**Background**

Electronics and device assemblers lay adhesive, sealant and grease by hand from air-driven syringes, and the beads vary. They need a three-axis desktop dispensing robot that moves a syringe over the work. A separate controller meters the air.

**Goals**

- Reach 200 x 200 x 50 mm.
- Move at 500 mm/s across the work and 200 mm/s vertically, reaching full speed in 0.1 s.
- Carry 5 kg of fixture and work, and 2 kg at the tool.
- Return to a point within 0.05 mm.
- Volume: 400 a year.
- Works cost: at most EUR 3,000, with tooling written off over two years.

**Constraints**

- Body at most 375 mm wide, 550 mm deep and 650 mm high; a further 200 mm behind it is free for plugs and cables.
- At most 22 kg, so that one person can lift it.
- Mains 100 to 240 V; rated 200 W.
- Existing fixtures are 150 mm square and bolt to sixteen M4 threads on a 40 mm grid. Tools bolt to M4 threads in two columns 30 mm apart, at 20 mm pitch. The usual syringe is a 10 cc barrel, 19 mm in diameter.
- Sockets for the line's signals (37-way D), a computer (25-way D) and a teach pendant (24-way ribbon).
- An emergency stop or an open guard must cut drive power, even if one switching element sticks. The tool must not sink when power fails.
- Where the moving head passes the frame, leave the 25 mm finger gap of ISO 13854.
- Indoor bench use; adhesive will drip.

The maker is a mid-sized builder of bench automation. It has its own machining and assembly, and the trade's usual suppliers for castings, mouldings, sheet metal, profiles, finishing, circuit boards and catalogue parts.

**Design reasoning**

**What the bead asks of each axis**

1. **Loads.** The needle hardly pushes on the work, so inertia sets the forces. Full speed in 0.1 s means 5 m/s². I allow 1.5 kg for the table: (5 + 1.5) x 5 = 33 N. I allow 3.3 kg for head and slide: (3.3 + 2) x 5 = 27 N. The vertical axis lifts about 2.65 kg: 2.65 x (9.8 + 2) = 31 N.

2. **The table moves front to back; a fixed bridge carries the head.** Stacking both horizontal axes under a fixed needle would sweep a 150 mm fixture through 350 mm. With two 25 mm columns that makes 400 mm, over the 375 limit. A bridge travelling over a fixed table would have to move beam, columns and head, and a drive on one side only would let it rack.

3. **Ball screws and steppers.** A toothed belt on a 20-tooth, 3 mm pulley moves 60 mm a turn. One of 3,200 microsteps is then 0.019 mm, over a third of the 0.05 mm allowed. A 12 x 20 screw cuts that to 0.006 mm and at 0.225 N m, which the current limit of point 12 leaves, gives 2π x 0.225 x 0.9 / 0.02 = 63 N; 30 N of it is left for friction and for spinning up rotor and screw, which takes about 10 N. It turns at 1,500 rpm, where the motor's back EMF is 36 V on a 45 V rail. A 10 mm lead would double that to 72 V. The 8 x 8 vertical screw gives 70 N at 0.1 N m. Steppers without encoders serve the cost aim; the price is that a stalled axis must be homed again.

**Keeping a 200 mm stroke inside 375 mm**

4. **The X motor lies beside its screw, inside the beam.** In line, coupling, motor and plug would reach 127 mm beyond the bearing block's inner face and 85 mm past the side, making the robot 410 mm wide. A 1:1 belt with two 24-tooth pulleys folds the drive back. The motor slides 3.5 mm on its mount to tension the belt. The Y motor stays in line, because the base is deep enough.

5. **The X slide faces up.** Two ribs rise from the carriage through slots 10 mm wide on either side of a centre strip. Glue is laid below the beam, so it does not fall in. In the beam's 60 mm channel the rails are only 30 mm apart. The tool's 20 N acts 164 mm ahead of the screw and puts 20 x 164 / 30 = 109 N down on one rail and up on the other; the head's own weight adds about 70 N. One long 12 mm block a rail, rated at about 3.7 kN, carries this, but it is probably the softest place between needle and bench; its give has to be worked out before release.

**Holding the needle over the work**

6. **Columns.** Each is 25 x 94 mm and 193 mm long, with a bending inertia of about 70,000 mm⁴ across its thin side. With both ends held, the head's 27 N sways the bridge by 27 x 193³ / (24 x 70,000 x 70,000) = 0.002 mm. Joints will add to that.

7. **Squareness comes from milled faces and dowels.** Deck, side frames, columns and beam have machined seats; only under each column's foot does a 3 mm sheet pad lie between. Of each pair of pins, one enters a round hole and the other a hole 1 mm longer, so hole spacing need not be exact.

8. **Vertical axis.** One groove in the backplate lines up rail, screw bearings and motor. Two bearings hold the screw at its top, and the lower end hangs free. The load back-drives it with 26 N x 8 / 2π = 33 N mm, so a 0.3 N m power-off brake holds it. The barrel's flange seats on a split clamp 45.5 mm long and sets the needle's height; at full stroke the tip stops 0.5 mm above the plate.

**Glue, fingers and a stuck relay**

9. **Cover.** A cover 130 mm wide spans the Y drive. The saddle passes beneath its edges and rises outside them, so no slot opens upward under the needle.

10. **Finger gap.** Below the beam the head stays 25 mm ahead of the column ducts.

11. **Stop circuit.** Two loops run through separate emergency-stop contacts, the pendant socket and the guard's lines. Each holds its own force-guided relay, and either relay cuts the motor rail. The brake, though, is fed through one loop only; if that loop sticks, the tool may sink, so the other must cut it too.

12. **Power and cables.** The 48 V, 200 W supply is trimmed to 45 V. With the X and Y motors at their full 2.8 A it would feed 189 W and, at the 85% efficiency specified for 100 V, draw 222 W from the mains, 22 W too much. Their drivers are therefore limited to 2.1 A. This takes a quarter, or 0.075 N m, off the rated torque, and at 1,500 rpm 0.075 x 157 = 12 W off each motor's load. The supply then feeds 189 - 2 x 12 = 165 W, or 3.7 A. X and Z wiring climbs the right-hand duct. One free 9 mm cable joins beam and head; a drag chain would need its own tray.

**Shapes that 400 a year can pay for**

13. **Profiles, not castings or solid plate.** Milling the deck from solid would start with 275 x 73 x 408 mm, about 22 kg, for a 2.3 kg part. Casting tools would weigh on 800 sets. Profile dies are cheap, and only the mating faces need milling. In steel of the same thickness, deck and beam alone would add about 6.5 kg and break the weight limit.

**Making**

- Deck, side frames, nose, Y cover and its end, columns, ducts, beam and centre strip: extruded 6063-T6, constant in section, with stock where faces are milled.
- Supports, carriage, saddle and most head parts: 6061-T6, milled, with bearing seat and foot cut in one set-up.
- Head angle: sawn from standard angle, both outer faces milled square. Small bars: sawn and drilled.
- Panels, hood and beam cover: 5052-H32, laser cut, with simple folds; the hood is also rolled.
- Bearing retainers and sensor flags: stainless sheet.
- Bought: guides, screws, bearings, motors, couplings, belt, sensors, supply, switches and sockets. X and Y share motor, screw and screw supports.

**Assembly and service**

1. Screw the Y rails to the deck, then lower in the complete Y drive. Add the saddle and side frames.
2. Pin and bolt on the columns; add the ducts.
3. Build the X axis in the beam, bolt the beam on, fit motor and belt, and close it.
4. Build the Z unit on its backplate, bolt it to the head angle, and fit the hood and tool.
5. Fit nose, Y cover, work plate and rear panel.
6. Hang the supply and boards on two plates under the deck, wire them from below, and close the bottom. The bottom cover carries no lead, so it comes off freely for service.

**Check against the brief**

- Reach 200 x 200 x 50 mm: met by axis ranges of exactly that. The plate is 150 mm square, so larger work overhangs it.
- Speeds and 0.1 s: to be tested; rated thrusts of 63, 63 and 70 N stand against 33, 27 and 31 N.
- Payloads of 5 and 2 kg: thrust suffices; stiffness at the needle is to be tested.
- Return within 0.05 mm: to be tested. One microstep is 20 / 3,200 = 0.006 mm.
- Body: met, at 328 mm over the screw heads, about 496 mm deep and 576 mm high, against 375, 550 and 650 mm.
- Space behind: about 125 mm with the head at home; the cable loop is to be tested over the full stroke, as is its flexing life.
- Mass: estimated at about 19 kg; to be weighed.
- Mains range: met by the supply. 200 W: not shown yet. The supply loses most on 100 V mains, where it is specified for at least 85% efficiency; 165 W on the DC side then draws 165 / 0.85 = 194 W, just 6 W under the limit on an estimated load; if it measures over 200 W, the drivers' limits must drop. This draw, and what the lower current limits cost in thrust, have to be measured in the speed test.
- Fixture, tool, syringe and socket interfaces: met, with 16 M4 threads on a 40 mm grid, M4 at 30 x 20 mm, a 19 mm bore and all three sockets.
- Stop, guard and brake: two relays and a brake provided; the second loop has yet to cut the brake too, and all of it is to be tested.
- Finger gap: met at the columns, 25 mm; missed along the beam, where the head runs only 2 mm from the front and top. A finger does not fit into that gap, but a fingertip fits into the 10 mm slots in which the ribs run and can be caught there, so the guard must keep hands away. The robot has only the lines for a guard; it may be released only for work stations whose interlocked guard shuts off the slots as well as the table. This miss stays open: the buyer has yet to say whether such a guard may replace the 25 mm; otherwise head and slots must change.
- Adhesive: covered; to be tested in use.
- Works cost: not costed; parts, labour and tooling over 800 sets must be summed against EUR 3,000 before release. Profiles, folded sheet, open-loop steppers and shared X and Y drive parts serve it.

design.py (build123d, millimetres) builds the pieces and their assembly, and ends with product, the parts list, where each made piece names the folder of its shop programs. Its other words: bodies: what moves as one, the first standing still; joins: how the copies of a body hold; joints: a tree, each at 0 in the pose drawn; couples: gears, screws, belts and cables; cables: drawn only; order: each copy with the way it comes from, and how far; show: about six seconds of the product at work; in_place: wound, tied or threaded where it sits; carries: the load of its use; yearly: how many are made in a year; spec: the ratings, loads, sizes and flows of such a product; drives: what moves each axis; tools: tool points with their payload; unit: two parts of one bought reducer or screw. Part 1 of 4:

FILE: design.py
"""Three-axis desktop dispensing robot, 200 x 200 x 50. The rear panel lies at y = 0 and the operator stands at +y."""

import math

from build123d import *


UP, DOWN, RIGHT, LEFT, FRONT, BACK = (0, 0, 1), (0, 0, -1), (1, 0, 0), (-1, 0, 0), (0, 1, 0), (0, -1, 0)
SIDES = (-1, 1)
CUT = Mode.SUBTRACT

# Metric threads, their holes and their screws
PITCH = {2: 0.4, 3: 0.5, 4: 0.7, 6: 1}
CLEAR = {2: 2.4, 3: 3.4, 4: 4.5, 6: 6.6}
COUNTERBORE = {3: (6, 3.3), 4: (8, 4.5), 6: (11, 6.5)}
CAP_HEAD = {3: (5.5, 2.5), 4: (7, 3), 6: (10, 5)}
BUTTON_HEAD = {3: (5.7, 1.65, 2), 4: (7.6, 2.2, 2.5)}
PAN_HEAD = {2: (4, 1.6), 3: (5.6, 2.4), 4: (8, 3.1)}
SUNK_HEAD, WASHER_T = {3: (6.72, 2), 4: (8.96, 2.5)}, 0.8
DOWEL_D, DOWEL_L, LONG_DOWEL_L, DOWEL_DEPTH = 5, 12, 16, 6.5  # m6 pins in H7 holes
SMALL_DOWEL_D = 3  # in the yoke's narrow ribs
LEAD_IN, SLIP, GAP = 0.5, 0.04, 0.2
DOWEL_PLAY = 1  # the second dowel of each pair stands in a hole so much longer, which points at the first
JOURNAL_FIT = 0.006  # k5 under a ball bearing
SHEET, BEND_R = 1.5, 1.5

X_TRAVEL, Y_TRAVEL, Z_TRAVEL = 200, 200, 50
HEAD_X, TABLE_Y = 103, 352
NEEDLE_Z, SYRINGE_FLANGE = 215.5, 115  # at full stroke the tip is 0.5 over the work plate

# Base
WIDTH, BASE_H, FOOT_H, PANEL_T, SEAM_Y = 325, 117, 10, 2, 410
HALF, DECK_Z = WIDTH / 2, FOOT_H + BASE_H
COLUMN_W = 25
OPENING, COLUMN_X = HALF - COLUMN_W, HALF - COLUMN_W / 2
SIDE_WALL, FLANGE_T, BOTTOM_T, DECK_T = 3, 6, 1.5, 3.5
LEDGE_TOP, LEDGE_UNDER, LEDGE_X, DECK_DOWELS_Y = -12, -18, 131, (70, 315)
STOCK, EDGE_STOCK = 0.5, 1.2  # milled off the extrusions where they meet
DECK_SCREWS_Y, TIE_SCREWS_Y, TIE_NOSE_Y, TIE_T = (22, 140, 262), (372, 397), 419, 4
BOTTOM_SCREWS_Y, FEET_Y = (150, 270), (31, 392)
FLOOR_Z = FOOT_H + BOTTOM_T
PORT_X, PORT_TOP_Z, PORT_LOW_Z = 158, DECK_Z - 5, FLOOR_Z + FLANGE_T / 2
SILL_L, SILL_W, SILL_SCREWS = 40, 10, [(-14, 7), (14, 7)]

# Y cover
COVER_W, COVER_H, COVER_T, COVER_SKIRT, COVER_END_Y = 130, 20, 2.5, 11.5, 421
COVER_PORT_X, COVER_PORT_Z, COVER_CREST_Y = 61, 15.5, 427
COVER_SCREWS = [(s * 45, 415.5) for s in SIDES]
COVER_END_SCREWS = [(s * 50, 428.5) for s in SIDES]
TONGUE_HALF = 57

# Nose and controls; places on the slope are (x, distance down from the crease)
CREASE_Y, SLOPE_ANGLE, NOSE_T, NOSE_R = 436, 55, 4, 1
SLOPE_L = 66
SLOPE_RUN, SLOPE_DROP = SLOPE_L * math.cos(math.radians(SLOPE_ANGLE)), SLOPE_L * math.sin(math.radians(SLOPE_ANGLE))
NOSE_HALF, NOSE_FRONT_Y = HALF - PANEL_T, CREASE_Y + SLOPE_RUN
NOSE_PORTS = [(-22.5, -15), (SLOPE_RUN - 5, -SLOPE_DROP - 7), (SLOPE_RUN - 4, PORT_LOW_Z - DECK_Z)]
LIP_SCREWS = [(x, NOSE_FRONT_Y - 12) for x in (-100, 0, 100)]
CONTROL_S, BUTTON_PITCH, BUTTON_D, BEZEL_D, BUTTON_L = 32, 31, 19, 24, 28
BUTTONS_X = [-16 - k * BUTTON_PITCH for k in range(4)]
WHEEL_X, WHEEL_WINDOW, STOP_X, STOP_D = 12, 20, 109, 22
BUTTON_FLATS, KEY_W, KEY_H, STOP_ROOM = 18, 3.2, 1.7, 42  # flats and key notches keep the switches from turning
NOSE_RIB, SPACER_L = 6, 18  # they carry the panel board
MAINS_X, MAINS_Z, MAINS_D = -130, 42, 20

# Rear panel; places are (x, z)
FAN_AT, FAN_PITCH, VENT_D = (-105, 94), 24, 28
INLET_AT, INLET_PITCH = (-106.5, 38.5), 40  # IEC 60320 C14 with flange
FUSE_AT, EARTH_AT, MODE_AT, MODE_PITCH = (-60, 39), (-60, 70), (-60, 93.5), 16
IO_AT, SERIAL_AT, PENDANT_AT = (91.5, 103.5), (91.5, 75), (91.5, 43)
FUSE_D, FUSE_FLAT, EARTH_D, EARTH_FLAT, EARTH_FLANGE_T = 12, 5, 8, 3, 1.5
D37, D25, SHELL_T = 63.5, 47.04, 1  # post spacing of IEC 60807-3 shells
D_NOSE, D_INSERT, D_REAR, D_CUT_OUT = (8.7, 7.9), (9.7, 6.9), (5.8, 10.7), (4.5, 11.4)  # so much narrower than the post spacing, and so high
PANEL_SCREWS = [(s * x, z) for s in SIDES for x, z in ((PORT_X, PORT_TOP_Z), (PORT_X, PORT_LOW_Z), (COVER_PORT_X, DECK_Z + COVER_PORT_Z))]
FAN_SCREWS = [(FAN_AT[0] + s * FAN_PITCH / 2, FAN_AT[1] - s * FAN_PITCH / 2) for s in SIDES]

# Work plate and saddle
PLATE_W, PLATE_T, PLATE_TOP, PLATE_CORNER, GRID, EDGE_BREAK = 150, 12, 165, 3, 40, 0.3
PLATE_SCREWS = (140, 70)
SADDLE_Z, SADDLE_T, EAR_X, EAR_L, NUT_Y = DECK_Z + 2, 8, 66, 90, -90
Y_BLOCKS, BRACKET_SCREW_X, BRACKET_T = (-55, 25), 11, 20

# Miniature guides: rail width, rail height, height with block, block width, hole pitch along the rail, across the block
GUIDE_12, GUIDE_15 = (12, 8, 13, 27, 25, 20), (15, 10, 16, 32, 40, 25)
BLOCK_12C, BLOCK_12H, BLOCK_15C = (34.7, 15, 3.5), (45.4, 20, 3.5), (42, 20, 4)  # length, hole pitch, depth of thread
BLOCK_GRIP = 5  # under the head of an M3x8, which so ends 0.5 short of a 12 mm block's floor
Y_RAIL_L, Y_RAIL_X, Y_RAIL_Y, X_RAIL_L, X_RAIL_Y, Z_RAIL_L = 320, 45, 237, 255, 15, 150
Y_RAIL_Z = SADDLE_Z - GUIDE_12[2]

# Screw drive of X and Y: z runs along the screw from the bearing block's inner face, y is up
SCREW_D, LEAD, SPAN, AXIS_H, SEAT_W, SEAT_DEPTH = 12, 20, 256, 38, 42, 1.5
FIXED_BEARING, FAR_BEARING = (8, 13, 22, 7), (6, 10.2, 19, 6)  # bore, inner ring, outside, width
NIP, FLOAT = 0.3, 0.5  # a fixed pair stands proud, so that its retainer clamps it; the far bearing slides as the bed warms
SHOULDER = 2 + NIP
FIXED_T, END_T, MOUNT_T, RETAINER_T, BLOCK_TOP = 16, 8, 8, 3, 24
FOOT_SCREW_X, STRIP_SCREW_X, RETAINER_PITCH, BUFFER_Y = 13, 10, 23, -21
NUT_D, NUT_FLANGE_T, NUT_PITCH = 24, 8, 22.6
SHAFT_D, SHAFT_L, FLAT_DEPTH, SCREW_END = 6.35, 24, 0.5, 36
MOTOR_W, MOTOR_L, MOTOR_PITCH, MOTOR_PILOT, MOTOR_FLANGE = 56.4, 56, 47.14, 38.1, 5  # NEMA 23
COUPLING_L, COUPLING_AT, COUPLING_SCREWS, Y_MOTOR_AT = 26, 24, (5, 21), 62
Y_FIXED_Y, Y_AXIS_Z, TROUGH_HALF, TROUGH_T = 290, 98, 31, 6
TROUGH_Z = Y_AXIS_Z - AXIS_H
PULLEY_TEETH, BELT_PITCH, BELT_L, BELT_W, PULLEY_D, PULLEY_AT, PULLEY_SCREW = 24, 3, 201, 9, 22.16, 21.5, 3.25
BELT_CENTRES = (BELT_L - PULLEY_TEETH * BELT_PITCH) / 2

# Home sensor and flag: z rises from the sensor's seat, y is the travel
SENSOR_PITCH, SENSOR_T, SENSOR_LEAD_X, SENSOR_RAY_Z = 19, 3, -15.5, 7.5
SENSOR_WAY_X, SENSOR_WAY = -17, (8, 12)  # the plug of the Y sensor passes the deck here
FLAG_T, FLAG_Y, FLAG_Z, FLAG_FOOT, FLAG_BLADE, FLAG_HOLES = 1, -13, 4, 16, 15, (6.5, 12.5)  # the blade cuts the ray 2 before home
FLAG_SPAN = (1, SENSOR_RAY_Z + 2)
FLAG_RECESS, BRACKET_STEP, YOKE_STEP = 4, 11.5 - AXIS_H, 2  # the flags sit back, so that buffer and metal stop an overrun short of the sensor

# Bridge
BEAM_Z, BEAM_H, BEAM_D, COLUMN_D, COLUMN_R, PAD_T = 323, 73, 133, 94, 9, 3
COLUMN_L, DUCT_Y = BEAM_Z - DECK_Z - PAD_T, PANEL_T + COLUMN_D
COLUMN_PORTS, COLUMN_DOWELS, COLUMN_PIN, DUCT_PORT = (22, 40, 58, 76), (8, 90), 7, 124
COLUMN_SEAT = COLUMN_PIN + 0.5
CABLE_SLOT_AT, CABLE_SLOT, CABLE_SLOT_R = (0.5, 109), (16, 20), 4  # it passes a four-way VH plug
CABLE_NOTCH_X, CABLE_NOTCH_W = 145, 21
X_AXIS_Y, CHANNEL_HALF, STRIP_W, STRIP_L, STRIP_T, STRIP_H = 99, 30, 40, 303, 3, 6
BEAM_HALF, BEAM_WALL, BED_T, NOTCH_X, NOTCH_Z = HALF - 2, 4, 8, 135, 27
COVER_SCREW_X, CAP_SCREW_X, BEAM_SCREW_Z, HEAD_PLUG_Z = 132, 142.5, 4, 357
MIDDLE_WALL, POST_W, POST_D, POST_H = 2.5, 8, 10, 32
POST_X = 25  # clear of the socket's rear shell
SOCKET_POSTS = [(s * POST_X, SHEET + POST_D / 2) for s in SIDES]
X_FIXED_X, X_MOTOR_X, CARRIAGE_SHIFT = -120, -129, 5
X_AXIS_Z, X_MOTOR_Z = BEAM_Z + BED_T + AXIS_H, BEAM_Z + BEAM_WALL + AXIS_H
X_MOTOR_Y = X_AXIS_Y - math.sqrt(BELT_CENTRES**2 - (X_AXIS_Z - X_MOTOR_Z) ** 2)
X_SUPPORTS = (X_FIXED_X - FIXED_T / 2, X_FIXED_X + SPAN + END_T / 2)
X_MOUNT_SCREWS = [(X_MOTOR_X - MOUNT_T / 2, X_MOTOR_Y + s * FOOT_SCREW_X) for s in SIDES]
TENSION = 3.5  # the X motor slides so far on its mount

# X carriage, in the frame of its screw
CARRIAGE_L, CARRIAGE_W, CARRIAGE_T, RIB_T, YOKE_TOP, YOKE_SEAT = 46, 58, 8.5, 8, 16, -11
YOKE_UNDER, RIB_X = GUIDE_12[2] + CARRIAGE_T - AXIS_H, (CARRIAGE_W - RIB_T) / 2
YOKE_BOLT_X, YOKE_BOLTS_Z, YOKE_DOWEL_Z, RIB_SCREW = 17, (-4, 17), 6.5, 15
X_BUFFER_L, BUFFER_STROKE, BUFFER_NOTCH_W, BUFFER_NOTCH_R = 10, 3, 19, 5.5  # the buffers reach into notches of the carriage plate
DATUM_X, DATUM_W, DATUM_H = X_RAIL_Y + GUIDE_12[3] / 2, 2, 4  # a shoulder against the rear MGN12 block holds the carriage square to the rails
NUT_FLOAT = 0.5  # the yoke's bore is so much wider, and the nut centres on its screw before its flange is tightened

# Head
HEAD_W, HEAD_H, HEAD_D, HEAD_Y, HEAD_Z = 80, 178, 169, 60, 398
CROWN_FLAT, CROWN_R, CROWN_ANGLE, BROW_R = 55, 250, 20, 13.5
INNER_HALF = HEAD_W / 2 - SHEET
GLAND_Z, GLAND_D, BAR_Z, BAR_W, HOOD_SCREW_X = 509, 20, 531, 10, 10
SKIRT_Z, HOOD_SLOT_Z, HOOD_FRONT_SCREW_X, HOSE_CLIP_Z = 258, (304, 402), 33, 480
SKIRT_Y = BEAM_D + 25  # below the beam the head leaves the columns the finger gap of ISO 13854
APRON_Y, APRON_Z = BEAM_D + 2, BEAM_Z + 10  # the sides close up to the beam only above the end caps' screws
ANGLE_W, ANGLE_H, ANGLE_T, ANGLE_BOLT_X, ANGLE_BOLTS_Z, ANGLE_DOWEL_Z, ANGLE_SIDE_Y = 98, 48, 10, 28, (20, 42), 31, 40
ANGLE_STOCK = 2  # both outer faces are milled square from angle 100 x 50 x 12

# Z drive: the origin lies on the screw, in the bearing block's underside
Z_AXIS_Y, Z_FIXED_Z, Z_SCREW_D, Z_LEAD, Z_SCREW_L, Z_SCREW_END, Z_SHAFT_D = 204, 425, 8, 8, 130, 33, 5
Z_BEARING, Z_FIXED_T, Z_BLOCK_HALF, Z_RETAINER_Y, Z_BOLT_X = (6, 9.5, 17, 6), 14, 18, 13, 12.5
Z_MOTOR_W, Z_MOTOR_L, Z_MOTOR_PITCH, Z_MOTOR_PILOT, BRAKE_L = 42, 40, 31, 22, 26  # NEMA 17
Z_COUPLING_AT, Z_MOTOR_AT, Z_BUFFER_AT, Z_SENSOR_Y = 21, 59, (-7, -15.5), -7
BACK_T = 10
BACK_REAR = HEAD_Y + SHEET + ANGLE_W - Z_AXIS_Y
BACK_FACE = BACK_REAR + BACK_T
Z_SEAT, Z_RAIL_AT, RAIL_ROOM, RAIL_ROOM_R = BACK_FACE - SEAT_DEPTH, -78, 0.3, 5.5
BACK_SIDE_SCREWS, HEAD_FLOOR_AT, FLOOR_BOLT_X = (-150, 40), -160, 25
SLIDE_AT, SLIDE_L, SLIDE_W, SLIDE_T, BRIDGE, Z_BLOCK_AT = -53, 96, 52, 8, 13, 27
SLIDE_BACK, WALL_X = Z_SEAT + GUIDE_15[2], (SLIDE_W - RIB_T) / 2
Z_NUT_D, Z_NUT_FLANGE_T, Z_NUT_PITCH = 18, 4, 25
TOOL_FACE, TOOL_T, TOOL_W, TOOL_BOLTS_Z, TOOL_PITCH, TOOL_HOLES_Z = 33, 6, 58, (-5, 17), 30, (-80, -60, -40)
SYRINGE_D, HOLDER_D, HOLDER_FOOT, HOLDER_REACH, HOLDER_NECK, HOLDER_NOSE, SLIT, CLAMP_Y = 19, 22.5, 6, 26, 12, 21.5, 1, 16.5
HOLDER_Z = Z_FIXED_Z + SLIDE_AT + TOOL_HOLES_Z[0]
HOLDER_SPAN = (-7, NEEDLE_Z + SYRINGE_FLANGE - HOLDER_Z)  # the barrel's flange seats on the holder, which so sets the needle's height
HOLDER_SCREWS = [(s * TOOL_PITCH / 2, z - TOOL_HOLES_Z[0]) for s in SIDES for z in TOOL_HOLES_Z[:2]]
CLAMP_Z, NEEDLE_Y = sum(HOLDER_SPAN) / 2, Z_AXIS_Y + TOOL_FACE + HOLDER_REACH

# Electrics: they hang on two chassis under the deck, and are wired with the bottom cover off; places are (x, y)
CHASSIS_T, CHASSIS_X, CHASSIS_SPACER_L, SHELF_X = 2, (40, 140), 10, 58
CHASSIS_Z = DECK_Z + LEDGE_UNDER - CHASSIS_SPACER_L - CHASSIS_T
CHASSIS_Y, CHASSIS_ROWS = {-1: (37, 358), 1: (37, 406)}, {-1: (43, 352), 1: (43, 245, 352)}
CHASSIS_SCREWS = {s: [(s * x, y) for x in (SHELF_X, LEDGE_X) for y in CHASSIS_ROWS[s]] for s in SIDES}
SUPPLY_AT, SUPPLY_SIZE, SUPPLY_PITCH, FILTER_AT, FILTER_PITCH = (-91, 236), (98, 199, 38), (60, 120), (-100, 88), 54
TERMINAL_X, TERMINAL_Y, TERMINAL_PITCH = 28.5, -93, 9.5
BOND_Y, NOSE_BOND_X, LUG_T = 335, -80, 0.8
STUDS = [((-110, 52), [RIGHT]), ((-52, 85), [FRONT, BACK]), ((-95, 347), [LEFT, RIGHT, FRONT])]  # earth studs, and the ways their lugs point
CLIP_EYE, MAINS_RUN_Z, MOTOR_RUN_Y = 4.5, 50, 56
BOARD_T, STANDOFF_H, STANDOFF_D = 1.6, 8, 4.2
MAIN_AT, MAIN_SIZE, MAIN_HOLES = (90, 145), (96, 190), [(x, y) for x in (-43, 43) for y in (-90, -30, 30, 90)]
DRIVERS_AT, DRIVER_SIZE = {"x": (90, 274), "z": (90, 323), "y": (90, 381)}, (80, 48)
DRIVER_HOLES = [(x, y) for x in (-35, 35) for y in (-19, 19)]
PANEL_BOARD_AT, PANEL_BOARD_SIZE, PANEL_SOCKET, PANEL_ROW = (40, CONTROL_S), (84, 48), (29, 10), 20
PANEL_HOLES = [(x, j * PANEL_ROW) for x in (-38, 38) for j in SIDES]
BUTTON_SOCKETS = [(-13 + 13.5 * k, -11) for k in range(4)]
MAIN_SOCKETS = {"io": (-6, -86), "serial": (30, -86), "pendant": (42, -62), "mode": (42, -42), "panel": (42, -17), "fan": (42, -3), "stop": (42, 13),
                "supply": (38, 41), "x": (-26, 83), "z": (0, 83), "y": (26, 83), "head": (-42, 13), "x home": (-42, -4), "y home": (-42, -17)}
DRIVER_SOCKETS = {"control": (-28, 0), "motor": (28, 0)}
BOARD_Z = CHASSIS_Z + CHASSIS_T - STANDOFF_H
STANDOFFS = [(MAIN_AT[0] + x, MAIN_AT[1] + y) for x, y in MAIN_HOLES] + [(a + x, b + y) for a, b in DRIVERS_AT.values() for x, y in DRIVER_HOLES]


def place(point, normal=UP, x_dir=None):
    """A place whose z points along the normal."""
    return Location(Plane(point, x_dir=x_dir, z_dir=normal))


def square(a, b):
    """The four corners of a hole pattern a by b."""
    return [(i * a / 2, j * b / 2) for i in SIDES for j in SIDES]


def pair(at, pitch):
    """Two places, side by side along x."""
    return [(at[0] + s * pitch / 2, at[1]) for s in SIDES]


def rail_holes(guide, length):
    count = int((length - 20) // guide[4]) + 1
    return [(k - (count - 1) / 2) * guide[4] for k in range(count)]


# Datums of the sub-assemblies
DECK, BEAM, REAR = Pos(0, 0, DECK_Z), Pos(0, 0, BEAM_Z), Location(Plane.XZ)
NOSE, ON_SLOPE = Pos(0, CREASE_Y, DECK_Z), Rot(-SLOPE_ANGLE, 0, 0)
SLOPE = NOSE * ON_SLOPE
MAINS = place((MAINS_X, NOSE_FRONT_Y, MAINS_Z), FRONT, LEFT)
SADDLE = Pos(0, TABLE_Y, SADDLE_Z)
Y_DRIVE = place((0, Y_FIXED_Y, Y_AXIS_Z), FRONT, LEFT)
Y_MOTOR = Y_DRIVE * Pos(0, 0, Y_MOTOR_AT) * Rot(0, 180, 0)
BRACKET = place((0, TABLE_Y + NUT_Y, Y_AXIS_Z), FRONT, LEFT)
Y_SENSOR = Pos(0, TABLE_Y + NUT_Y + BRACKET_T / 2 - FLAG_RECESS - FLAG_Y, TROUGH_Z)
X_DRIVE = place((X_FIXED_X, X_AXIS_Y, X_AXIS_Z), LEFT, BACK)
X_MOTOR = place((X_MOTOR_X, X_MOTOR_Y, X_MOTOR_Z), LEFT, BACK)
CARRIAGE = place((HEAD_X + CARRIAGE_SHIFT, X_AXIS_Y, X_AXIS_Z), LEFT, BACK)
X_SENSOR = X_DRIVE * place(((SEAT_W - SLIP) / 2, 0, -SPAN - END_T / 2), RIGHT, BACK)
HEAD, ANGLE = Pos(HEAD_X, HEAD_Y, HEAD_Z), Pos(HEAD_X, HEAD_Y + SHEET, HEAD_Z)
GLAND = place((HEAD_X, HEAD_Y, GLAND_Z), BACK, RIGHT)
Z_DRIVE = Pos(HEAD_X, Z_AXIS_Y, Z_FIXED_Z)
Z_MOTOR = Z_DRIVE * Pos(0, 0, Z_MOTOR_AT) * Rot(0, 180, 0)
Z_SENSOR_Z = SLIDE_AT + SLIDE_L / 2 - FLAG_Y
Z_SENSOR = Z_DRIVE * place((Z_BLOCK_HALF, Z_SENSOR_Y, Z_SENSOR_Z), RIGHT, FRONT)
SLIDE = Z_DRIVE * Pos(0, 0, SLIDE_AT)
HOLDER = Pos(HEAD_X, NEEDLE_Y, HOLDER_Z)
SUPPLY_SEAT, FILTER_SEAT = place((*SUPPLY_AT, CHASSIS_Z), DOWN, LEFT), place((*FILTER_AT, CHASSIS_Z), DOWN, LEFT)
MAIN_BOARD, PANEL_BOARD = place((*MAIN_AT, BOARD_Z), DOWN, LEFT), SLOPE * place((*PANEL_BOARD_AT, -BUTTON_L), DOWN, RIGHT)
DRIVER_BOARDS = {axis: place((*at, BOARD_Z), DOWN, RIGHT) for axis, at in DRIVERS_AT.items()}
HOOD_SIDE_SCREWS = [(SHEET + BAR_W / 2, BAR_Z - HEAD_Z), (SHEET + ANGLE_SIDE_Y, ANGLE_T / 2),
                    *[(SHEET + ANGLE_W + BACK_T / 2, Z_FIXED_Z + z - HEAD_Z) for z in BACK_SIDE_SCREWS]]


# Features; each works on the part that is being built

def block(x, y, z, mode=Mode.ADD):
    """A box between two values on each axis."""
    with Locations((sum(x) / 2, sum(y) / 2, sum(z) / 2)):
        Box(abs(x[1] - x[0]), abs(y[1] - y[0]), abs(z[1] - z[0]), mode=mode)


def about(size, middle=0):
    return middle - size / 2, middle + size / 2


def disc(d, z0, z1, spots=((0, 0),), mode=Mode.ADD):
    """A cylinder along z at each spot."""
    with Locations(*[(x, y, (z0 + z1) / 2) for x, y in spots]):
        Cylinder(d / 2, abs(z1 - z0), mode=mode)


def drilled(d, depth, face, points):
    """Holes into the face that looks this way."""
    with Locations(*[place(p, face) for p in points]):
        Cylinder(d / 2, depth, align=(Align.CENTER, Align.CENTER, Align.MAX), mode=CUT)


def tapped(size, depth, face, points):
    """Tapped holes; the core is drilled two pitches deeper."""
    drilled(size, depth, face, points)
    drilled(size - PITCH[size], depth + 2 * PITCH[size], face, points)


def counterbored(size, depth, face, points, sunk=None):
    drilled(CLEAR[size], depth, face, points)
    drilled(COUNTERBORE[size][0], sunk or COUNTERBORE[size][1], face, points)


def countersunk(d, hole, face, points):
    with Locations(*[place(p, face) for p in points]):
        Cone(hole / 2, d / 2, (d - hole) / 2, align=(Align.CENTER, Align.CENTER, Align.MAX), mode=CUT)


def seat(d, depth, face, points):
    """Reamed or bored holes, H7, with a lead-in."""
    drilled(d, depth, face, points)
    countersunk(d + 2 * LEAD_IN, d, face, points)


def dowel_holes(d, depth, face, points):
    """For a pair of dowels that stand in the other piece: a reamed hole and a long hole, each with a lead-in."""
    first, second = map(Vector, points)
    seat(d, depth, face, [first])
    for grow, amount, taper in ((0, depth, 0), (2 * LEAD_IN, LEAD_IN, 45)):
        with BuildSketch(Plane(second, x_dir=second - first, z_dir=-Vector(face))) as shape:
            SlotCenterToCenter(DOWEL_PLAY, d + SLIP + grow)
        extrude(shape.sketch, amount, taper=taper, mode=CUT)


def along_y(section, y0, y1):
    """A section in (x, z), extruded from y0 to y1."""
    extrude(Plane.XZ.offset(-y0) * section, y1 - y0, dir=FRONT)


def along_x(section, x0, x1, mode=Mode.ADD):
    """A section in (y, z), extruded from x0 to x1."""
    extrude(Plane.YZ.offset(x0) * section, x1 - x0, dir=RIGHT, mode=mode)


def outline(*points, mode=Mode.ADD):
    """A polygon through the points as they stand."""
    turn = sum(a[0] * b[1] - b[0] * a[1] for a, b in zip(points, points[1:] + points[:1]))
    Polygon(*(points if turn > 0 else points[::-1]), align=None, mode=mode)


def both_halves(*points):
    outline(*points, *[(-x, y) for x, y in reversed(points)])


def circles(d, spots):
    with Locations(*spots):
        Circle(d / 2, mode=CUT)


def d_shape(pitch, size):
    """A D of the connector shell whose posts stand this far apart; its flanks lean 10 degrees."""
    radius = size[1] / 2 - 1.5
    half = (pitch - size[0]) / 2 - radius
    with BuildSketch() as shape:
        both_halves((half - 3 * math.tan(math.radians(10)), -1.5), (half, 1.5))
        offset(amount=radius)
    return shape.sketch


def d_cut_out(pitch):
    """The opening that passes a D connector's rear shell, with its two post holes run in."""
    with BuildSketch() as shape:
        add(d_shape(pitch, D_CUT_OUT))
        SlotCenterToCenter(pitch, 3.2)
    return shape.sketch


def flatted(d, flat):
    """A circle with a flat at this distance from its centre."""
    with BuildSketch() as shape:
        Circle(d / 2)
        with Locations((flat, 0)):
            Rectangle(d, d, align=(Align.MIN, Align.CENTER), mode=CUT)
    return shape.sketch


def keyed_hole(d):
    with BuildSketch() as shape:
        Circle(d / 2 + GAP)
        RectangleRounded(KEY_W, d / 2 + GAP + KEY_H, 1.3, align=(Align.CENTER, Align.MIN))
    return shape.sketch


def button_hole():
    with BuildSketch() as shape:
        Circle(BUTTON_D / 2 + GAP)
        Rectangle(BUTTON_FLATS, BEZEL_D, mode=Mode.INTERSECT)
        fillet(shape.vertices(), 5.5)
    return shape.sketch


def cable_slot(grow=0):
    with BuildSketch() as shape:
        RectangleRounded(CABLE_SLOT[0] + 2 * grow, CABLE_SLOT[1] + 2 * grow, CABLE_SLOT_R + grow)
    return shape.sketch


# Base

def deck_section():
    """As extruded, with stock on the rail seats, in the trough, on the edges and under the ledges."""
    shelf, floor, edge = Y_RAIL_Z - DECK_Z, TROUGH_Z - DECK_Z, OPENING - GAP + EDGE_STOCK
    with BuildSketch() as section:
        both_halves((TROUGH_HALF, floor + SEAT_DEPTH), (TROUGH_HALF, shelf + SEAT_DEPTH), (COVER_W / 2 - 4, shelf + SEAT_DEPTH), (COVER_W / 2 - 4, 0),
                    (edge, 0), (edge, LEDGE_TOP - STOCK), (LEDGE_X - 5, LEDGE_TOP - STOCK), (LEDGE_X - 5, -DECK_T), (COVER_W / 2, -DECK_T),
                    (COVER_W / 2, LEDGE_UNDER), (TROUGH_HALF + DECK_T, LEDGE_UNDER), (TROUGH_HALF + DECK_T, floor - TROUGH_T))
    return section.sketch


Y_RAIL_SCREWS = [(s * Y_RAIL_X, Y_RAIL_Y + y) for s in SIDES for y in rail_holes(GUIDE_12, Y_RAIL_L)]
Y_SUPPORT_SCREWS = [(s * FOOT_SCREW_X, Y_FIXED_Y + y) for s in SIDES for y in (-SPAN - END_T / 2, FIXED_T / 2, Y_MOTOR_AT - MOUNT_T / 2)]
DECK_DOWELS = [(s * LEDGE_X, y, LEDGE_TOP) for s in SIDES for y in DECK_DOWELS_Y]
Y_SEATS = ((TROUGH_HALF - 1, Y_RAIL_X + GUIDE_12[0] / 2), (-Y_RAIL_X - GUIDE_12[0] / 2 - 1, 1 - TROUGH_HALF))  # only the master rail has a shoulder


def make_deck():
    with BuildPart() as deck:
        along_y(deck_section(), PANEL_T, SEAM_Y)
        for across in Y_SEATS:
            block(across, (0, SEAM_Y), (Y_RAIL_Z - DECK_Z, 0), CUT)
        block(about(SEAT_W), (0, SEAM_Y), (TROUGH_Z - DECK_Z, 0), CUT)
        for s in SIDES:
            block((s * (OPENING - GAP), s * HALF), (0, SEAM_Y), (LEDGE_UNDER, 0), CUT)
            block((s * (LEDGE_X - 6), s * HALF), (0, SEAM_Y), (LEDGE_UNDER, LEDGE_TOP), CUT)
        tapped(3, 7, UP, [(x, y, Y_RAIL_Z - DECK_Z) for x, y in Y_RAIL_SCREWS])
        drilled(CLEAR[4], TROUGH_T, UP, [(x, y, TROUGH_Z - DECK_Z) for x, y in Y_SUPPORT_SCREWS])
        tapped(3, TROUGH_T, UP, [(s * SENSOR_PITCH / 2, Y_SENSOR.position.Y, TROUGH_Z - DECK_Z) for s in SIDES])
        with BuildSketch(Plane.XY.offset(TROUGH_Z - DECK_Z)), Locations((SENSOR_WAY_X, Y_SENSOR.position.Y)):
            RectangleRounded(*SENSOR_WAY, 2.25)
        extrude(amount=-TROUGH_T, mode=CUT)
        seat(DOWEL_D, DOWEL_DEPTH, DOWN, DECK_DOWELS)
        tapped(4, 8.5, DOWN, [(s * SHELF_X, y, LEDGE_UNDER) for s in SIDES for y in CHASSIS_ROWS[s]])
        tapped(4, 8.5, DOWN, [(s * LEDGE_X, y, LEDGE_TOP) for s in SIDES for y in (*DECK_SCREWS_Y, BOND_Y, *TIE_SCREWS_Y)])
    return deck.part


SIDE_PORTS = [(PORT_X - COLUMN_X, z - DECK_Z) for z in (PORT_TOP_Z, PORT_LOW_Z)]


def side_section():
    """The right side frame about the column's centre line, as extruded, with stock on its top and in its rebate."""
    out, wall, low = COLUMN_W / 2, COLUMN_W / 2 - SIDE_WALL, FLOOR_Z - DECK_Z
    ledge = LEDGE_X - COLUMN_X - 6
    with BuildSketch() as section:
        outline((out, STOCK), (-out - STOCK, STOCK), (-out - STOCK, LEDGE_TOP + STOCK), (ledge, LEDGE_TOP + STOCK), (ledge, LEDGE_UNDER), (4 - out, LEDGE_UNDER),
                (4 - out, -FLANGE_T), (5.4, -FLANGE_T), (5.4, -9), (wall, -9), (wall, low + FLANGE_T), (-9, low + FLANGE_T), (-9, low), (wall, low),
                (wall, -BASE_H), (out, -BASE_H))
    return section.sketch


def side_frame(side):
    """Drawn as the right one; the two differ only in the holes of their chassis."""
    low, ledge = FLOOR_Z - DECK_Z, LEDGE_X - COLUMN_X
    with BuildPart() as frame:
        along_y(side_section(), PANEL_T, SEAM_Y)
        block(about(2 * COLUMN_W), (0, SEAM_Y), (0, STOCK), CUT)
        block((-2 * COLUMN_W, -COLUMN_W / 2), (0, SEAM_Y), (LEDGE_TOP, STOCK), CUT)
        tapped(3, 8, BACK, [(x, PANEL_T, z) for x, z in SIDE_PORTS])
        drilled(CLEAR[6], FLANGE_T, UP, [(0, y, 0) for y in COLUMN_PORTS])
        seat(DOWEL_D, FLANGE_T, UP, [(0, y, 0) for y in COLUMN_DOWELS])
        drilled(CLEAR[4], FLANGE_T, UP, [(0, DUCT_PORT, 0)])
        drilled(11, FLANGE_T, DOWN, [(0, y, low) for y in (*COLUMN_PORTS, DUCT_PORT)])  # way for the column screws and their driver
        tapped(4, FLANGE_T, DOWN, [(0, y, low) for y in BOTTOM_SCREWS_Y + FEET_Y])
        drilled(CLEAR[4], LEDGE_TOP - LEDGE_UNDER, UP, [(ledge, y, LEDGE_TOP) for y in (*DECK_SCREWS_Y, BOND_Y, *TIE_SCREWS_Y)])
        dowel_holes(DOWEL_D, LEDGE_TOP - LEDGE_UNDER, UP, [(ledge, y, LEDGE_TOP) for y in DECK_DOWELS_Y])
        tapped(4, LEDGE_TOP - LEDGE_UNDER, UP, [(ledge, y, LEDGE_TOP) for y in CHASSIS_ROWS[side]])
        extrude(Pos(*CABLE_SLOT_AT) * cable_slot(), -10, mode=CUT)
    return frame.part


def make_right_side_frame():
    return side_frame(1)


def make_left_side_frame():
    return mirror(side_frame(-1), Plane.YZ)


def blend_nose():
    """Rounds crease and chin of the sketch that is being built."""
    fillet([vertices().sort_by_distance(corner)[0] for corner in ((0, 0), (SLOPE_RUN, -SLOPE_DROP))], NOSE_R)


def nose_section():
    rear, low, wall = SEAM_Y - CREASE_Y, FLOOR_Z - DECK_Z, SLOPE_RUN - NOSE_T
    crease = NOSE_T * math.tan(math.radians(SLOPE_ANGLE / 2))
    chin = NOSE_T * math.tan(math.radians(45 - SLOPE_ANGLE / 2))
    boss = NOSE_PORTS[1][1]
    with BuildSketch() as section:
        outline((rear, 0), (0, 0), (SLOPE_RUN, -SLOPE_DROP), (SLOPE_RUN, -BASE_H), (wall, -BASE_H), (wall, low), (wall - 14, low), (wall - 14, low + FLANGE_T),
                (wall, low + FLANGE_T), (wall, boss - 3.5), (wall - 4.5, boss - 3.5), (wall - 4.5, boss + 3.5), (wall, boss + 3.5), (wall, -SLOPE_DROP - chin),
                (-crease, -NOSE_T), (rear + NOSE_T, -NOSE_T), (rear + NOSE_T, LEDGE_UNDER + FLANGE_T), (rear + 14, LEDGE_UNDER + FLANGE_T),
                (rear + 14, LEDGE_UNDER), (rear, LEDGE_UNDER))
        blend_nose()
        with Locations(*[Rot(0, 0, -SLOPE_ANGLE) * Pos(CONTROL_S + s * PANEL_ROW, -1) for s in SIDES]):
            Rectangle(NOSE_RIB, NOSE_T + NOSE_RIB - 1, align=(Align.CENTER, Align.MAX))
    return section.sketch


SPACER_FEET = [(PANEL_BOARD_AT[0] + x, CONTROL_S + y, -NOSE_T - NOSE_RIB) for x, y in PANEL_HOLES]


def make_nose():
    button, stop = button_hole(), keyed_hole(STOP_D)
    with BuildPart() as nose:
        along_x(nose_section(), -NOSE_HALF, NOSE_HALF)
        with BuildSketch(Plane(ON_SLOPE)):
            with Locations(*[(x, CONTROL_S) for x in BUTTONS_X]):
                add(button)
            with Locations((STOP_X, CONTROL_S)):
                add(stop)  # IEC 60947-5-1, 22 mm
            with Locations((WHEEL_X, CONTROL_S)):
                RectangleRounded(WHEEL_WINDOW, WHEEL_WINDOW, 1.75)  # round corners
        extrude(amount=-NOSE_T, mode=CUT)
        extrude(NOSE.inverse() * MAINS * keyed_hole(MAINS_D), NOSE_T, dir=BACK, mode=CUT)
        drilled(CLEAR[3], NOSE_T, UP, [(x, y - CREASE_Y, 0) for x, y in COVER_END_SCREWS])
        tapped(4, FLANGE_T, DOWN, [(x, TIE_NOSE_Y - CREASE_Y, LEDGE_UNDER) for x in (-LEDGE_X, NOSE_BOND_X, LEDGE_X)])
        with Locations(ON_SLOPE):
            tapped(3, 7, DOWN, SPACER_FEET)
            disc(STOP_ROOM, -NOSE_T - NOSE_RIB, -NOSE_T, [(STOP_X, CONTROL_S)], CUT)  # the ribs give way to the socket for the stop's nut
        tapped(4, FLANGE_T, DOWN, [(x, y - CREASE_Y, FLOOR_Z - DECK_Z) for x, y in LIP_SCREWS])
        for s in SIDES:
            tapped(3, 8, (s, 0, 0), [(s * NOSE_HALF, y, z) for y, z in NOSE_PORTS])
    return nose.part


def make_nose_cheek():
    with BuildPart() as cheek:
        with BuildSketch():
            outline((SEAM_Y - CREASE_Y, 0), (0, 0), (SLOPE_RUN, -SLOPE_DROP), (SLOPE_RUN, -BASE_H), (SEAM_Y - CREASE_Y, -BASE_H))
            blend_nose()
            circles(CLEAR[3], NOSE_PORTS)
        extrude(amount=PANEL_T)
    return cheek.part


def make_nose_tie():
    holes = [y - SEAM_Y for y in (*TIE_SCREWS_Y, TIE_NOSE_Y)]
    with BuildPart() as tie:
        with BuildSketch():
            with Locations((0, (holes[0] + holes[-1]) / 2)):
                RectangleRounded(14, holes[-1] - holes[0] + 14, 2)
            circles(CLEAR[4], [(0, y) for y in holes])
        extrude(amount=TIE_T)
    return tie.part


def y_cover_section():
    half, under = COVER_W / 2, COVER_H - COVER_T
    with BuildSketch() as section:
        both_halves((TONGUE_HALF + 0.5, under), (TONGUE_HALF + 0.5, COVER_SKIRT), (half, COVER_SKIRT), (half, COVER_H))
        fillet(section.vertices().group_by(Axis.Y)[-1], 1)
    return section.sketch


def make_y_cover():
    with BuildPart() as cover:
        along_y(y_cover_section(), PANEL_T, COVER_END_Y - GAP)
        tapped(3, 8, BACK, [(s * COVER_PORT_X, PANEL_T, COVER_PORT_Z) for s in SIDES])
        drilled(CLEAR[3], COVER_T, UP, [(x, y, COVER_H) for x, y in COVER_SCREWS])
    return cover.part


def cover_end_section():
    rear, step = SEAM_Y - CREASE_Y, COVER_END_Y - CREASE_Y
    with BuildSketch() as section:
        outline((rear, 0), (0, 0), (COVER_CREST_Y - CREASE_Y, COVER_H), (step, COVER_H), (step, COVER_H - COVER_T), (rear, COVER_H - COVER_T))
    return section.sketch


def make_cover_end():
    with BuildPart() as end:
        along_x(cover_end_section(), *about(COVER_W))
        for s in SIDES:
            block((s * TONGUE_HALF, s * COVER_W), (SEAM_Y - CREASE_Y, COVER_END_Y - CREASE_Y), (0, COVER_H), CUT)
        tapped(3, 7, UP, [(x, y - CREASE_Y, COVER_H - COVER_T) for x, y in COVER_SCREWS])
        tapped(3, 7, DOWN, [(x, y - CREASE_Y, 0) for x, y in COVER_END_SCREWS])
    return end.part


REAR_SOCKETS = ((IO_AT, D37), (SERIAL_AT, D25), (PENDANT_AT, D25))


def make_rear_panel():
    with BuildPart() as panel:
        with BuildSketch() as face:
            both_halves((HALF, FOOT_H), (HALF, DECK_Z), (COVER_W / 2, DECK_Z), (COVER_W / 2, DECK_Z + COVER_H))
            fillet(face.vertices(), 1)
            circles(CLEAR[3], [*PANEL_SCREWS, (0, PORT_LOW_Z), *FAN_SCREWS, *pair(INLET_AT, INLET_PITCH)])
            circles(CLEAR[2], pair(MODE_AT, MODE_PITCH))
            add([Pos(*at) * flatted(d + 2 * GAP, flat + GAP) for at, d, flat in ((EARTH_AT, EARTH_D, EARTH_FLAT), (FUSE_AT, FUSE_D, FUSE_FLAT))], mode=CUT)
            with Locations(INLET_AT):
                RectangleRounded(27.5, 20, 2, mode=CUT)
            with Locations(MODE_AT):
                RectangleRounded(8, 4, 0.5, mode=CUT)
            add([Pos(*at) * d_cut_out(pitch) for at, pitch in REAR_SOCKETS], mode=CUT)
            for step in (-12, -8, -4, 0, 4, 8, 12):  # slanted slots of the vent
                with Locations(Pos(*FAN_AT) * Rot(0, 0, -45) * Pos(0, step)):
                    SlotOverall(math.sqrt(VENT_D**2 - 4 * step**2) - 2, 2, mode=CUT)
        extrude(amount=PANEL_T)
    return panel.part


BOTTOM_SCREWS = [(s * COLUMN_X, y) for s in SIDES for y in BOTTOM_SCREWS_Y] + LIP_SCREWS
FEET = [(s * COLUMN_X, y) for s in SIDES for y in FEET_Y]
SUPPLY_SCREWS = [(SUPPLY_AT[0] + x, SUPPLY_AT[1] + y) for x, y in square(*SUPPLY_PITCH)]


def make_bottom_cover():
    with BuildPart() as cover:
        with BuildSketch() as face:
            both_halves((HALF - SIDE_WALL - GAP, PANEL_T + GAP), (HALF - SIDE_WALL - GAP, NOSE_FRONT_Y - NOSE_T - GAP))
            fillet(face.vertices(), 2)
            circles(CLEAR[4], BOTTOM_SCREWS + FEET)
            circles(CLEAR[3], SILL_SCREWS)
            with Locations((-90, 340), (90, 420)), GridLocations(8, 0, 10, 1):  # air inlets
                SlotOverall(40, 3, rotation=90, mode=CUT)
        extrude(amount=BOTTOM_T)
    return cover.part


def chassis(side, holes):
    """holes: the places of each diameter."""
    low, high = CHASSIS_Y[side]
    with BuildPart() as plate:
        with BuildSketch():
            with Locations((side * sum(CHASSIS_X) / 2, (low + high) / 2)):
                RectangleRounded(CHASSIS_X[1] - CHASSIS_X[0], high - low, 3)
            for d, spots in {CLEAR[4]: CHASSIS_SCREWS[side], **holes}.items():
                circles(d, spots)
        extrude(amount=CHASSIS_T)
    return plate.part


def make_supply_chassis():
    return chassis(-1, {CLEAR[3]: SUPPLY_SCREWS + pair(FILTER_AT, FILTER_PITCH), 4: [at for at, _ in STUDS]})


def make_board_chassis():
    return chassis(1, {STANDOFF_D: STANDOFFS})


def make_sill():  # takes the rear panel's middle screw
    with BuildPart() as sill:
        block(about(SILL_L), (PANEL_T, PANEL_T + SILL_W), (0, FLANGE_T))
        tapped(3, FLANGE_T, DOWN, [(x, y, 0) for x, y in SILL_SCREWS])
        tapped(3, SILL_W, BACK, [(0, PANEL_T, FLANGE_T / 2)])
    return sill.part


# Screw supports, shared by X and Y

def support_outline():
    half = (SEAT_W - SLIP) / 2
    with BuildSketch() as shape:
        both_halves((half - LEAD_IN, -AXIS_H), (half, LEAD_IN - AXIS_H), (half, BLOCK_TOP - 7), (half - 7, BLOCK_TOP))
    return shape.sketch


def support_holes(thickness):
    tapped(4, 12, BACK, [(s * FOOT_SCREW_X, -AXIS_H, thickness / 2) for s in SIDES])
    tapped(3, 6.5, FRONT, [(s * STRIP_SCREW_X, BLOCK_TOP, thickness / 2) for s in SIDES])
    tapped(4, END_T, DOWN, [(0, BUFFER_Y, 0)])


def make_bearing_block():
    with BuildPart() as support:
        extrude(support_outline(), FIXED_T)
        seat(FIXED_BEARING[2], FIXED_T - SHOULDER, UP, [(0, 0, FIXED_T)])
        disc(18, 0, SHOULDER, mode=CUT)
        tapped(3, 6.5, UP, [(x, y, FIXED_T) for x, y in square(RETAINER_PITCH, RETAINER_PITCH)])
        support_holes(FIXED_T)
    return support.part


def make_end_block():
    with BuildPart() as support:
        extrude(support_outline(), END_T)
        seat(FAR_BEARING[2], FAR_BEARING[3] + FLOAT, UP, [(0, 0, END_T)])
        disc(15, 0, END_T, mode=CUT)
        tapped(3, 6, RIGHT, [((SEAT_W - SLIP) / 2, s * SENSOR_PITCH / 2, END_T / 2) for s in SIDES])
        support_holes(END_T)
    return support.part


def make_motor_mount():
    foot = (SEAT_W - SLIP) / 2
    with BuildPart() as mount:
        with BuildSketch():
            both_halves((foot - LEAD_IN, -AXIS_H), (foot, LEAD_IN - AXIS_H), (foot, 3 - AXIS_H), (28, 10 - AXIS_H), (28, 26), (26, 28))
            fillet(vertices().filter_by_position(Axis.Y, 2 - AXIS_H, 4 - AXIS_H), 4.5)
        extrude(amount=MOUNT_T)
        seat(MOTOR_PILOT, MOUNT_T, DOWN, [(0, 0, 0)])
        drilled(CLEAR[4], MOUNT_T, DOWN, [(x, y, 0) for x, y in square(MOTOR_PITCH, MOTOR_PITCH)])
        tapped(4, 12, BACK, [(s * FOOT_SCREW_X, -AXIS_H, MOUNT_T / 2) for s in SIDES])
    return mount.part


def make_x_motor_mount():
    """The motor's pilot slides in the long hole and sets the belt's tension."""
    with BuildPart() as mount:
        with BuildSketch():
            both_halves((20, -AXIS_H), (20, 5 - AXIS_H), (30, 10 - AXIS_H), (30, 26), (28, 28))
            fillet(vertices().filter_by_position(Axis.Y, 4 - AXIS_H, 6 - AXIS_H), 4.5)
            SlotCenterToCenter(TENSION, MOTOR_PILOT + 0.1, mode=CUT)
            with Locations(*square(MOTOR_PITCH, MOTOR_PITCH)):
                SlotCenterToCenter(TENSION, CLEAR[4], mode=CUT)
        extrude(amount=MOUNT_T)
        tapped(4, 10, BACK, [(s * FOOT_SCREW_X, -AXIS_H, MOUNT_T / 2) for s in SIDES])
    return mount.part


def make_retainer():
    with BuildPart() as retainer:
        with BuildSketch():
            RectangleRounded(33, 33, 4)
            circles(18, [(0, 0)])
            circles(CLEAR[3], square(RETAINER_PITCH, RETAINER_PITCH))
        extrude(amount=RETAINER_T)
    return retainer.part


def make_flag():
    with BuildPart() as flag:
        with BuildSketch(Plane.XY.offset(FLAG_SPAN[0])) as section:
            outline((-FLAG_T / 2, 0), (FLAG_FOOT, 0), (FLAG_FOOT, FLAG_T), (FLAG_T / 2, FLAG_T), (FLAG_T / 2, FLAG_BLADE), (-FLAG_T / 2, FLAG_BLADE))
            fillet(section.vertices().sort_by_distance((FLAG_T / 2, FLAG_T))[0], FLAG_T)
            fillet(section.vertices().sort_by_distance((-FLAG_T / 2, 0))[0], 2 * FLAG_T)
        extrude(amount=FLAG_SPAN[1] - FLAG_SPAN[0])
        block(about(FLAG_T), (3 * FLAG_T, FLAG_BLADE), (0, SENSOR_T + 0.8), CUT)
        drilled(CLEAR[3], FLAG_T, BACK, [(x, 0, FLAG_Z) for x in FLAG_HOLES])
    return flag.part


# Table

SADDLE_SCREWS = [(s * Y_RAIL_X + x, at + y) for s in SIDES for at in Y_BLOCKS for x, y in square(GUIDE_12[5], BLOCK_12C[1])]


def make_saddle():
    top = PLATE_TOP - PLATE_T - SADDLE_Z
    with BuildPart() as saddle:
        with BuildSketch() as plan:
            both_halves((22, NUT_Y - BRACKET_T / 2), (60, -72), (60, -EAR_L / 2), (PLATE_W / 2, -EAR_L / 2), (PLATE_W / 2, EAR_L / 2))
            fillet(plan.vertices().filter_by(lambda v: abs(v.X) < EAR_X and abs(v.Y + EAR_L / 2) < 1), 5.5)
            with Locations((0, -20)):
                RectangleRounded(54, 96, 8, mode=CUT)
        extrude(amount=SADDLE_T)
        for s in SIDES:
            block((s * EAR_X, s * PLATE_W / 2), about(EAR_L), (SADDLE_T, top))
        counterbored(3, SADDLE_T, UP, [(x, y, SADDLE_T) for x, y in SADDLE_SCREWS], SADDLE_T - BLOCK_GRIP)
        counterbored(4, SADDLE_T, UP, [(s * BRACKET_SCREW_X, NUT_Y, SADDLE_T) for s in SIDES])
        tapped(4, 10, UP, [(x, y, top) for x, y in square(*PLATE_SCREWS)])
    return saddle.part


def make_nut_bracket():
    top = SADDLE_Z - Y_AXIS_Z
    with BuildPart() as bracket:
        block(about(SEAT_W - 2), (1 - AXIS_H, top), about(BRACKET_T))
        seat(NUT_D, BRACKET_T, DOWN, [(0, 0, -BRACKET_T / 2)])
        tapped(4, 10, DOWN, [(x, y, -BRACKET_T / 2) for x, y in square(NUT_PITCH, NUT_PITCH)])
        tapped(4, 10, FRONT, [(s * BRACKET_SCREW_X, top, 0) for s in SIDES])
        block(about(SEAT_W), (-AXIS_H, BRACKET_STEP), (BRACKET_T / 2 - FLAG_RECESS, BRACKET_T / 2), CUT)
        tapped(3, 6, UP, [(-x, FLAG_Z - AXIS_H, BRACKET_T / 2 - FLAG_RECESS) for x in FLAG_HOLES])
    return bracket.part


def make_work_plate():
    with BuildPart() as plate:
        with BuildSketch() as plan:
            Rectangle(PLATE_W, PLATE_W)
            chamfer(plan.vertices(), PLATE_CORNER)
        extrude(amount=-PLATE_T)
        grid = [spot.position for spot in GridLocations(GRID, GRID, 4, 4)]
        tapped(4, PLATE_T, UP, grid)
        countersunk(4.8, 4, UP, grid)
        counterbored(4, PLATE_T, UP, [(x, y, 0) for x, y in square(*PLATE_SCREWS)])
    return plate.part

# Bridge

def column_section():
    """Solid bosses take the screws and dowels."""
    wall, boss = 2.5, 10
    with BuildSketch() as section:
        both_halves((COLUMN_W / 2, PANEL_T), (COLUMN_W / 2, DUCT_Y))
        fillet(section.vertices().group_by(Axis.Y)[0], COLUMN_R)
        fillet(section.vertices().group_by(Axis.Y)[-1], 2)
        with Locations((0, (PANEL_T + DUCT_Y) / 2)):
            RectangleRounded(COLUMN_W - 2 * wall, COLUMN_D - 2 * wall, COLUMN_R - wall, mode=CUT)
        with Locations(*[(0, y) for y in COLUMN_PORTS]):
            Rectangle(COLUMN_W - wall, wall)
            Circle(boss / 2 + 0.5)
        with Locations(*[(0, y) for y in COLUMN_DOWELS]):
            Circle(boss / 2)
    return section.sketch


def make_column():
    with BuildPart() as column:
        extrude(column_section(), COLUMN_L)
        for face, z in ((DOWN, 0), (UP, COLUMN_L)):
            tapped(6, 15, face, [(0, y, z) for y in COLUMN_PORTS])
            dowel_holes(DOWEL_D, COLUMN_SEAT, face, [(0, y, z) for y in COLUMN_DOWELS])
    return column.part


def duct_section():
    wall, depth = 1.6, BEAM_D - DUCT_Y
    with BuildSketch() as section:
        with Locations((0, DUCT_Y + depth / 2)):
            RectangleRounded(COLUMN_W, depth, 1)
            RectangleRounded(COLUMN_W - 2 * wall, depth - 2 * wall, 0.5, mode=CUT)
        both_halves((1, DUCT_PORT), (1, BEAM_D - wall / 2))
        with Locations((0, DUCT_PORT)):
            Circle(4)
    return section.sketch


def make_column_duct():
    with BuildPart() as duct:
        extrude(duct_section(), COLUMN_L)
        for face, z in ((DOWN, 0), (UP, COLUMN_L)):
            tapped(4, 10, face, [(0, DUCT_PORT, z)])
    return duct.part


def make_column_pad():
    with BuildPart() as pad:
        with BuildSketch() as plan:
            both_halves((COLUMN_W / 2, 0), (COLUMN_W / 2, BEAM_D))
            fillet(plan.vertices(), 1)
            circles(CLEAR[6], [(0, y) for y in COLUMN_PORTS])
            circles(DOWEL_D + 2 * GAP, [(0, y) for y in COLUMN_DOWELS])
            circles(CLEAR[4], [(0, DUCT_PORT)])
            add(Pos(*CABLE_SLOT_AT) * cable_slot(), mode=CUT)
        extrude(amount=PAD_T)
    return pad.part


def beam_section():
    """As extruded: a motor shelf behind, the channel of the X slide in front, and stock underneath"""
    near, far = X_AXIS_Y - CHANNEL_HALF - BEAM_WALL + MIDDLE_WALL, X_AXIS_Y + CHANNEL_HALF
    with BuildSketch() as section:
        outline((SHEET, -STOCK), (BEAM_D, -STOCK), (BEAM_D, BEAM_H), (far, BEAM_H), (far, BED_T + SEAT_DEPTH), (near, BED_T + SEAT_DEPTH), (near, BEAM_H - SHEET),
                (near - MIDDLE_WALL, BEAM_H - SHEET), (near - MIDDLE_WALL, BEAM_WALL), (12.5, BEAM_WALL), (12.5, BED_T), (SHEET, BED_T))
    return section.sketch


X_RAIL_X = X_FIXED_X + SPAN / 2
X_RAIL_SCREWS = [(X_RAIL_X + x, X_AXIS_Y + s * X_RAIL_Y) for s in SIDES for x in rail_holes(GUIDE_12, X_RAIL_L)]
X_SUPPORT_SCREWS = [(x, X_AXIS_Y + s * FOOT_SCREW_X) for x in X_SUPPORTS for s in SIDES]


def make_beam():
    bed = BED_T + SEAT_DEPTH
    with BuildPart() as beam:
        along_x(beam_section(), -BEAM_HALF, BEAM_HALF)
        block(about(WIDTH), (0, BEAM_D), (-STOCK, 0), CUT)
        block(about(WIDTH), about(SEAT_W, X_AXIS_Y), (BED_T, bed), CUT)
        for s in SIDES:
            block((s * NOTCH_X, s * HALF), (0, X_AXIS_Y), (NOTCH_Z, BEAM_H), CUT)  # way for the belt and the cables
            block((s * OPENING, s * HALF), (X_AXIS_Y, BEAM_D), (BEAM_H - SHEET - BEND_R, BEAM_H), CUT)  # rebates for the end cap
            block((s * OPENING, s * HALF), (BEAM_D - SHEET, BEAM_D), (0, BEAM_H), CUT)
            drilled(CLEAR[6], BEAM_WALL, DOWN, [(s * COLUMN_X, y, 0) for y in COLUMN_PORTS[:-1]])
            counterbored(6, bed, UP, [(s * COLUMN_X, COLUMN_PORTS[-1], bed)], bed - BEAM_WALL)
            seat(DOWEL_D, BED_T, DOWN, [(s * COLUMN_X, y, 0) for y in COLUMN_DOWELS])
            drilled(CLEAR[4], bed, DOWN, [(s * COLUMN_X, DUCT_PORT, 0)])
            tapped(3, 6, BACK, [(s * x, SHEET, BEAM_SCREW_Z) for x in (COVER_SCREW_X, CAP_SCREW_X)])
            tapped(3, 6, FRONT, [(s * CAP_SCREW_X, BEAM_D - SHEET, BEAM_SCREW_Z)])
        tapped(3, BED_T, UP, [(x, y, BED_T) for x, y in X_RAIL_SCREWS])
        counterbored(4, BED_T, DOWN, [(x, y, 0) for x, y in X_SUPPORT_SCREWS])
        counterbored(3, BED_T, DOWN, [(x, y, 0) for x, y in SOCKET_POSTS])
        drilled(CLEAR[4], BEAM_WALL, DOWN, [(x, y, 0) for x, y in X_MOUNT_SCREWS])
        countersunk(SUNK_HEAD[4][0], CLEAR[4], DOWN, [(x, y, 0) for x, y in X_MOUNT_SCREWS])
        with BuildSketch(), Locations((CABLE_NOTCH_X, CABLE_SLOT_AT[1])):  # open to the end, so that finished leads are laid in
            RectangleRounded(COLUMN_W, CABLE_NOTCH_W, CABLE_SLOT_R, align=(Align.MIN, Align.CENTER))
        extrude(amount=bed, mode=CUT)
    return beam.part


def make_socket_post():  # leads the head cable's pull past the thin cover into the beam
    with BuildPart() as post:
        block(about(POST_W), about(POST_D), (0, POST_H))
        tapped(3, 9, DOWN, [(0, 0, 0)])
        tapped(3, POST_D, BACK, [(D25 / 2 - POST_X, -POST_D / 2, HEAD_PLUG_Z - BEAM_Z - BED_T)])
    return post.part


def strip_section():
    half = STRIP_W / 2
    with BuildSketch() as section:
        both_halves((half - 5.6, -STRIP_T), (half - 2.6, -STRIP_H), (half, -STRIP_H), (half, 0))
        fillet(section.vertices().group_by(Axis.Y)[-1], 1)
    return section.sketch


STRIP_SCREWS = [(x, s * STRIP_SCREW_X, 0) for x in X_SUPPORTS for s in SIDES]


def make_centre_strip():
    with BuildPart() as strip:
        along_x(strip_section(), *about(STRIP_L))
        drilled(CLEAR[3], STRIP_T, UP, STRIP_SCREWS)
        countersunk(SUNK_HEAD[3][0], CLEAR[3], UP, STRIP_SCREWS)
    return strip.part


def beam_skin_section():
    """Sheet folded over the beam's back, top and front."""
    with BuildSketch() as room:
        outline((SHEET, 0), (BEAM_D - SHEET, 0), (BEAM_D - SHEET, BEAM_H - SHEET), (SHEET, BEAM_H - SHEET))
        fillet(room.vertices().group_by(Axis.Y)[-1], BEND_R)
    with BuildSketch() as section:
        outline((0, 0), (BEAM_D, 0), (BEAM_D, BEAM_H), (0, BEAM_H))
        fillet(section.vertices().group_by(Axis.Y)[-1], BEND_R + SHEET)
        add(room.sketch, mode=CUT)
    return section.sketch


def make_beam_cover():
    with BuildPart() as cover:
        along_x(beam_skin_section(), GAP - OPENING, OPENING - GAP)
        block(about(WIDTH), (X_AXIS_Y - CHANNEL_HALF, BEAM_D), (0, BEAM_H), CUT)
        extrude(Plane.XZ * Pos(0, HEAD_PLUG_Z - BEAM_Z) * d_cut_out(D25), -SHEET, mode=CUT)
        drilled(CLEAR[3], SHEET, BACK, [(s * COVER_SCREW_X, 0, BEAM_SCREW_Z) for s in SIDES])
    return cover.part


def make_right_end_cap():
    bend = BEND_R + SHEET
    with BuildPart() as cap:
        along_x(beam_skin_section(), OPENING + GAP, HALF - bend)
        for y in (0, BEAM_D - SHEET):
            block((HALF - bend, HALF), (y, y + SHEET), (0, BEAM_H - bend))
        with BuildSketch(Plane.XZ.offset(-bend)), Locations((HALF - bend, BEAM_H - bend)):
            Circle(bend)
            Circle(BEND_R, mode=CUT)
            Rectangle(bend, bend, align=Align.MIN, mode=Mode.INTERSECT)
        extrude(amount=BEAM_D - 2 * bend, dir=FRONT)
        block((HALF - SHEET, HALF), (SHEET + GAP, BEAM_D - SHEET - GAP), (0, BEAM_H - bend))
        block((OPENING, STRIP_L / 2 + 0.5), about(STRIP_W + 1, X_AXIS_Y), (BEAM_H - SHEET, BEAM_H), CUT)
        drilled(CLEAR[3], BEAM_D, BACK, [(CAP_SCREW_X, 0, BEAM_SCREW_Z)])
    return cap.part


def make_left_end_cap():
    return mirror(make_right_end_cap(), Plane.YZ)


# X carriage

CARRIAGE_SCREWS = [(s * X_RAIL_Y + x, z) for s in SIDES for x, z in square(GUIDE_12[5], BLOCK_12H[1])]
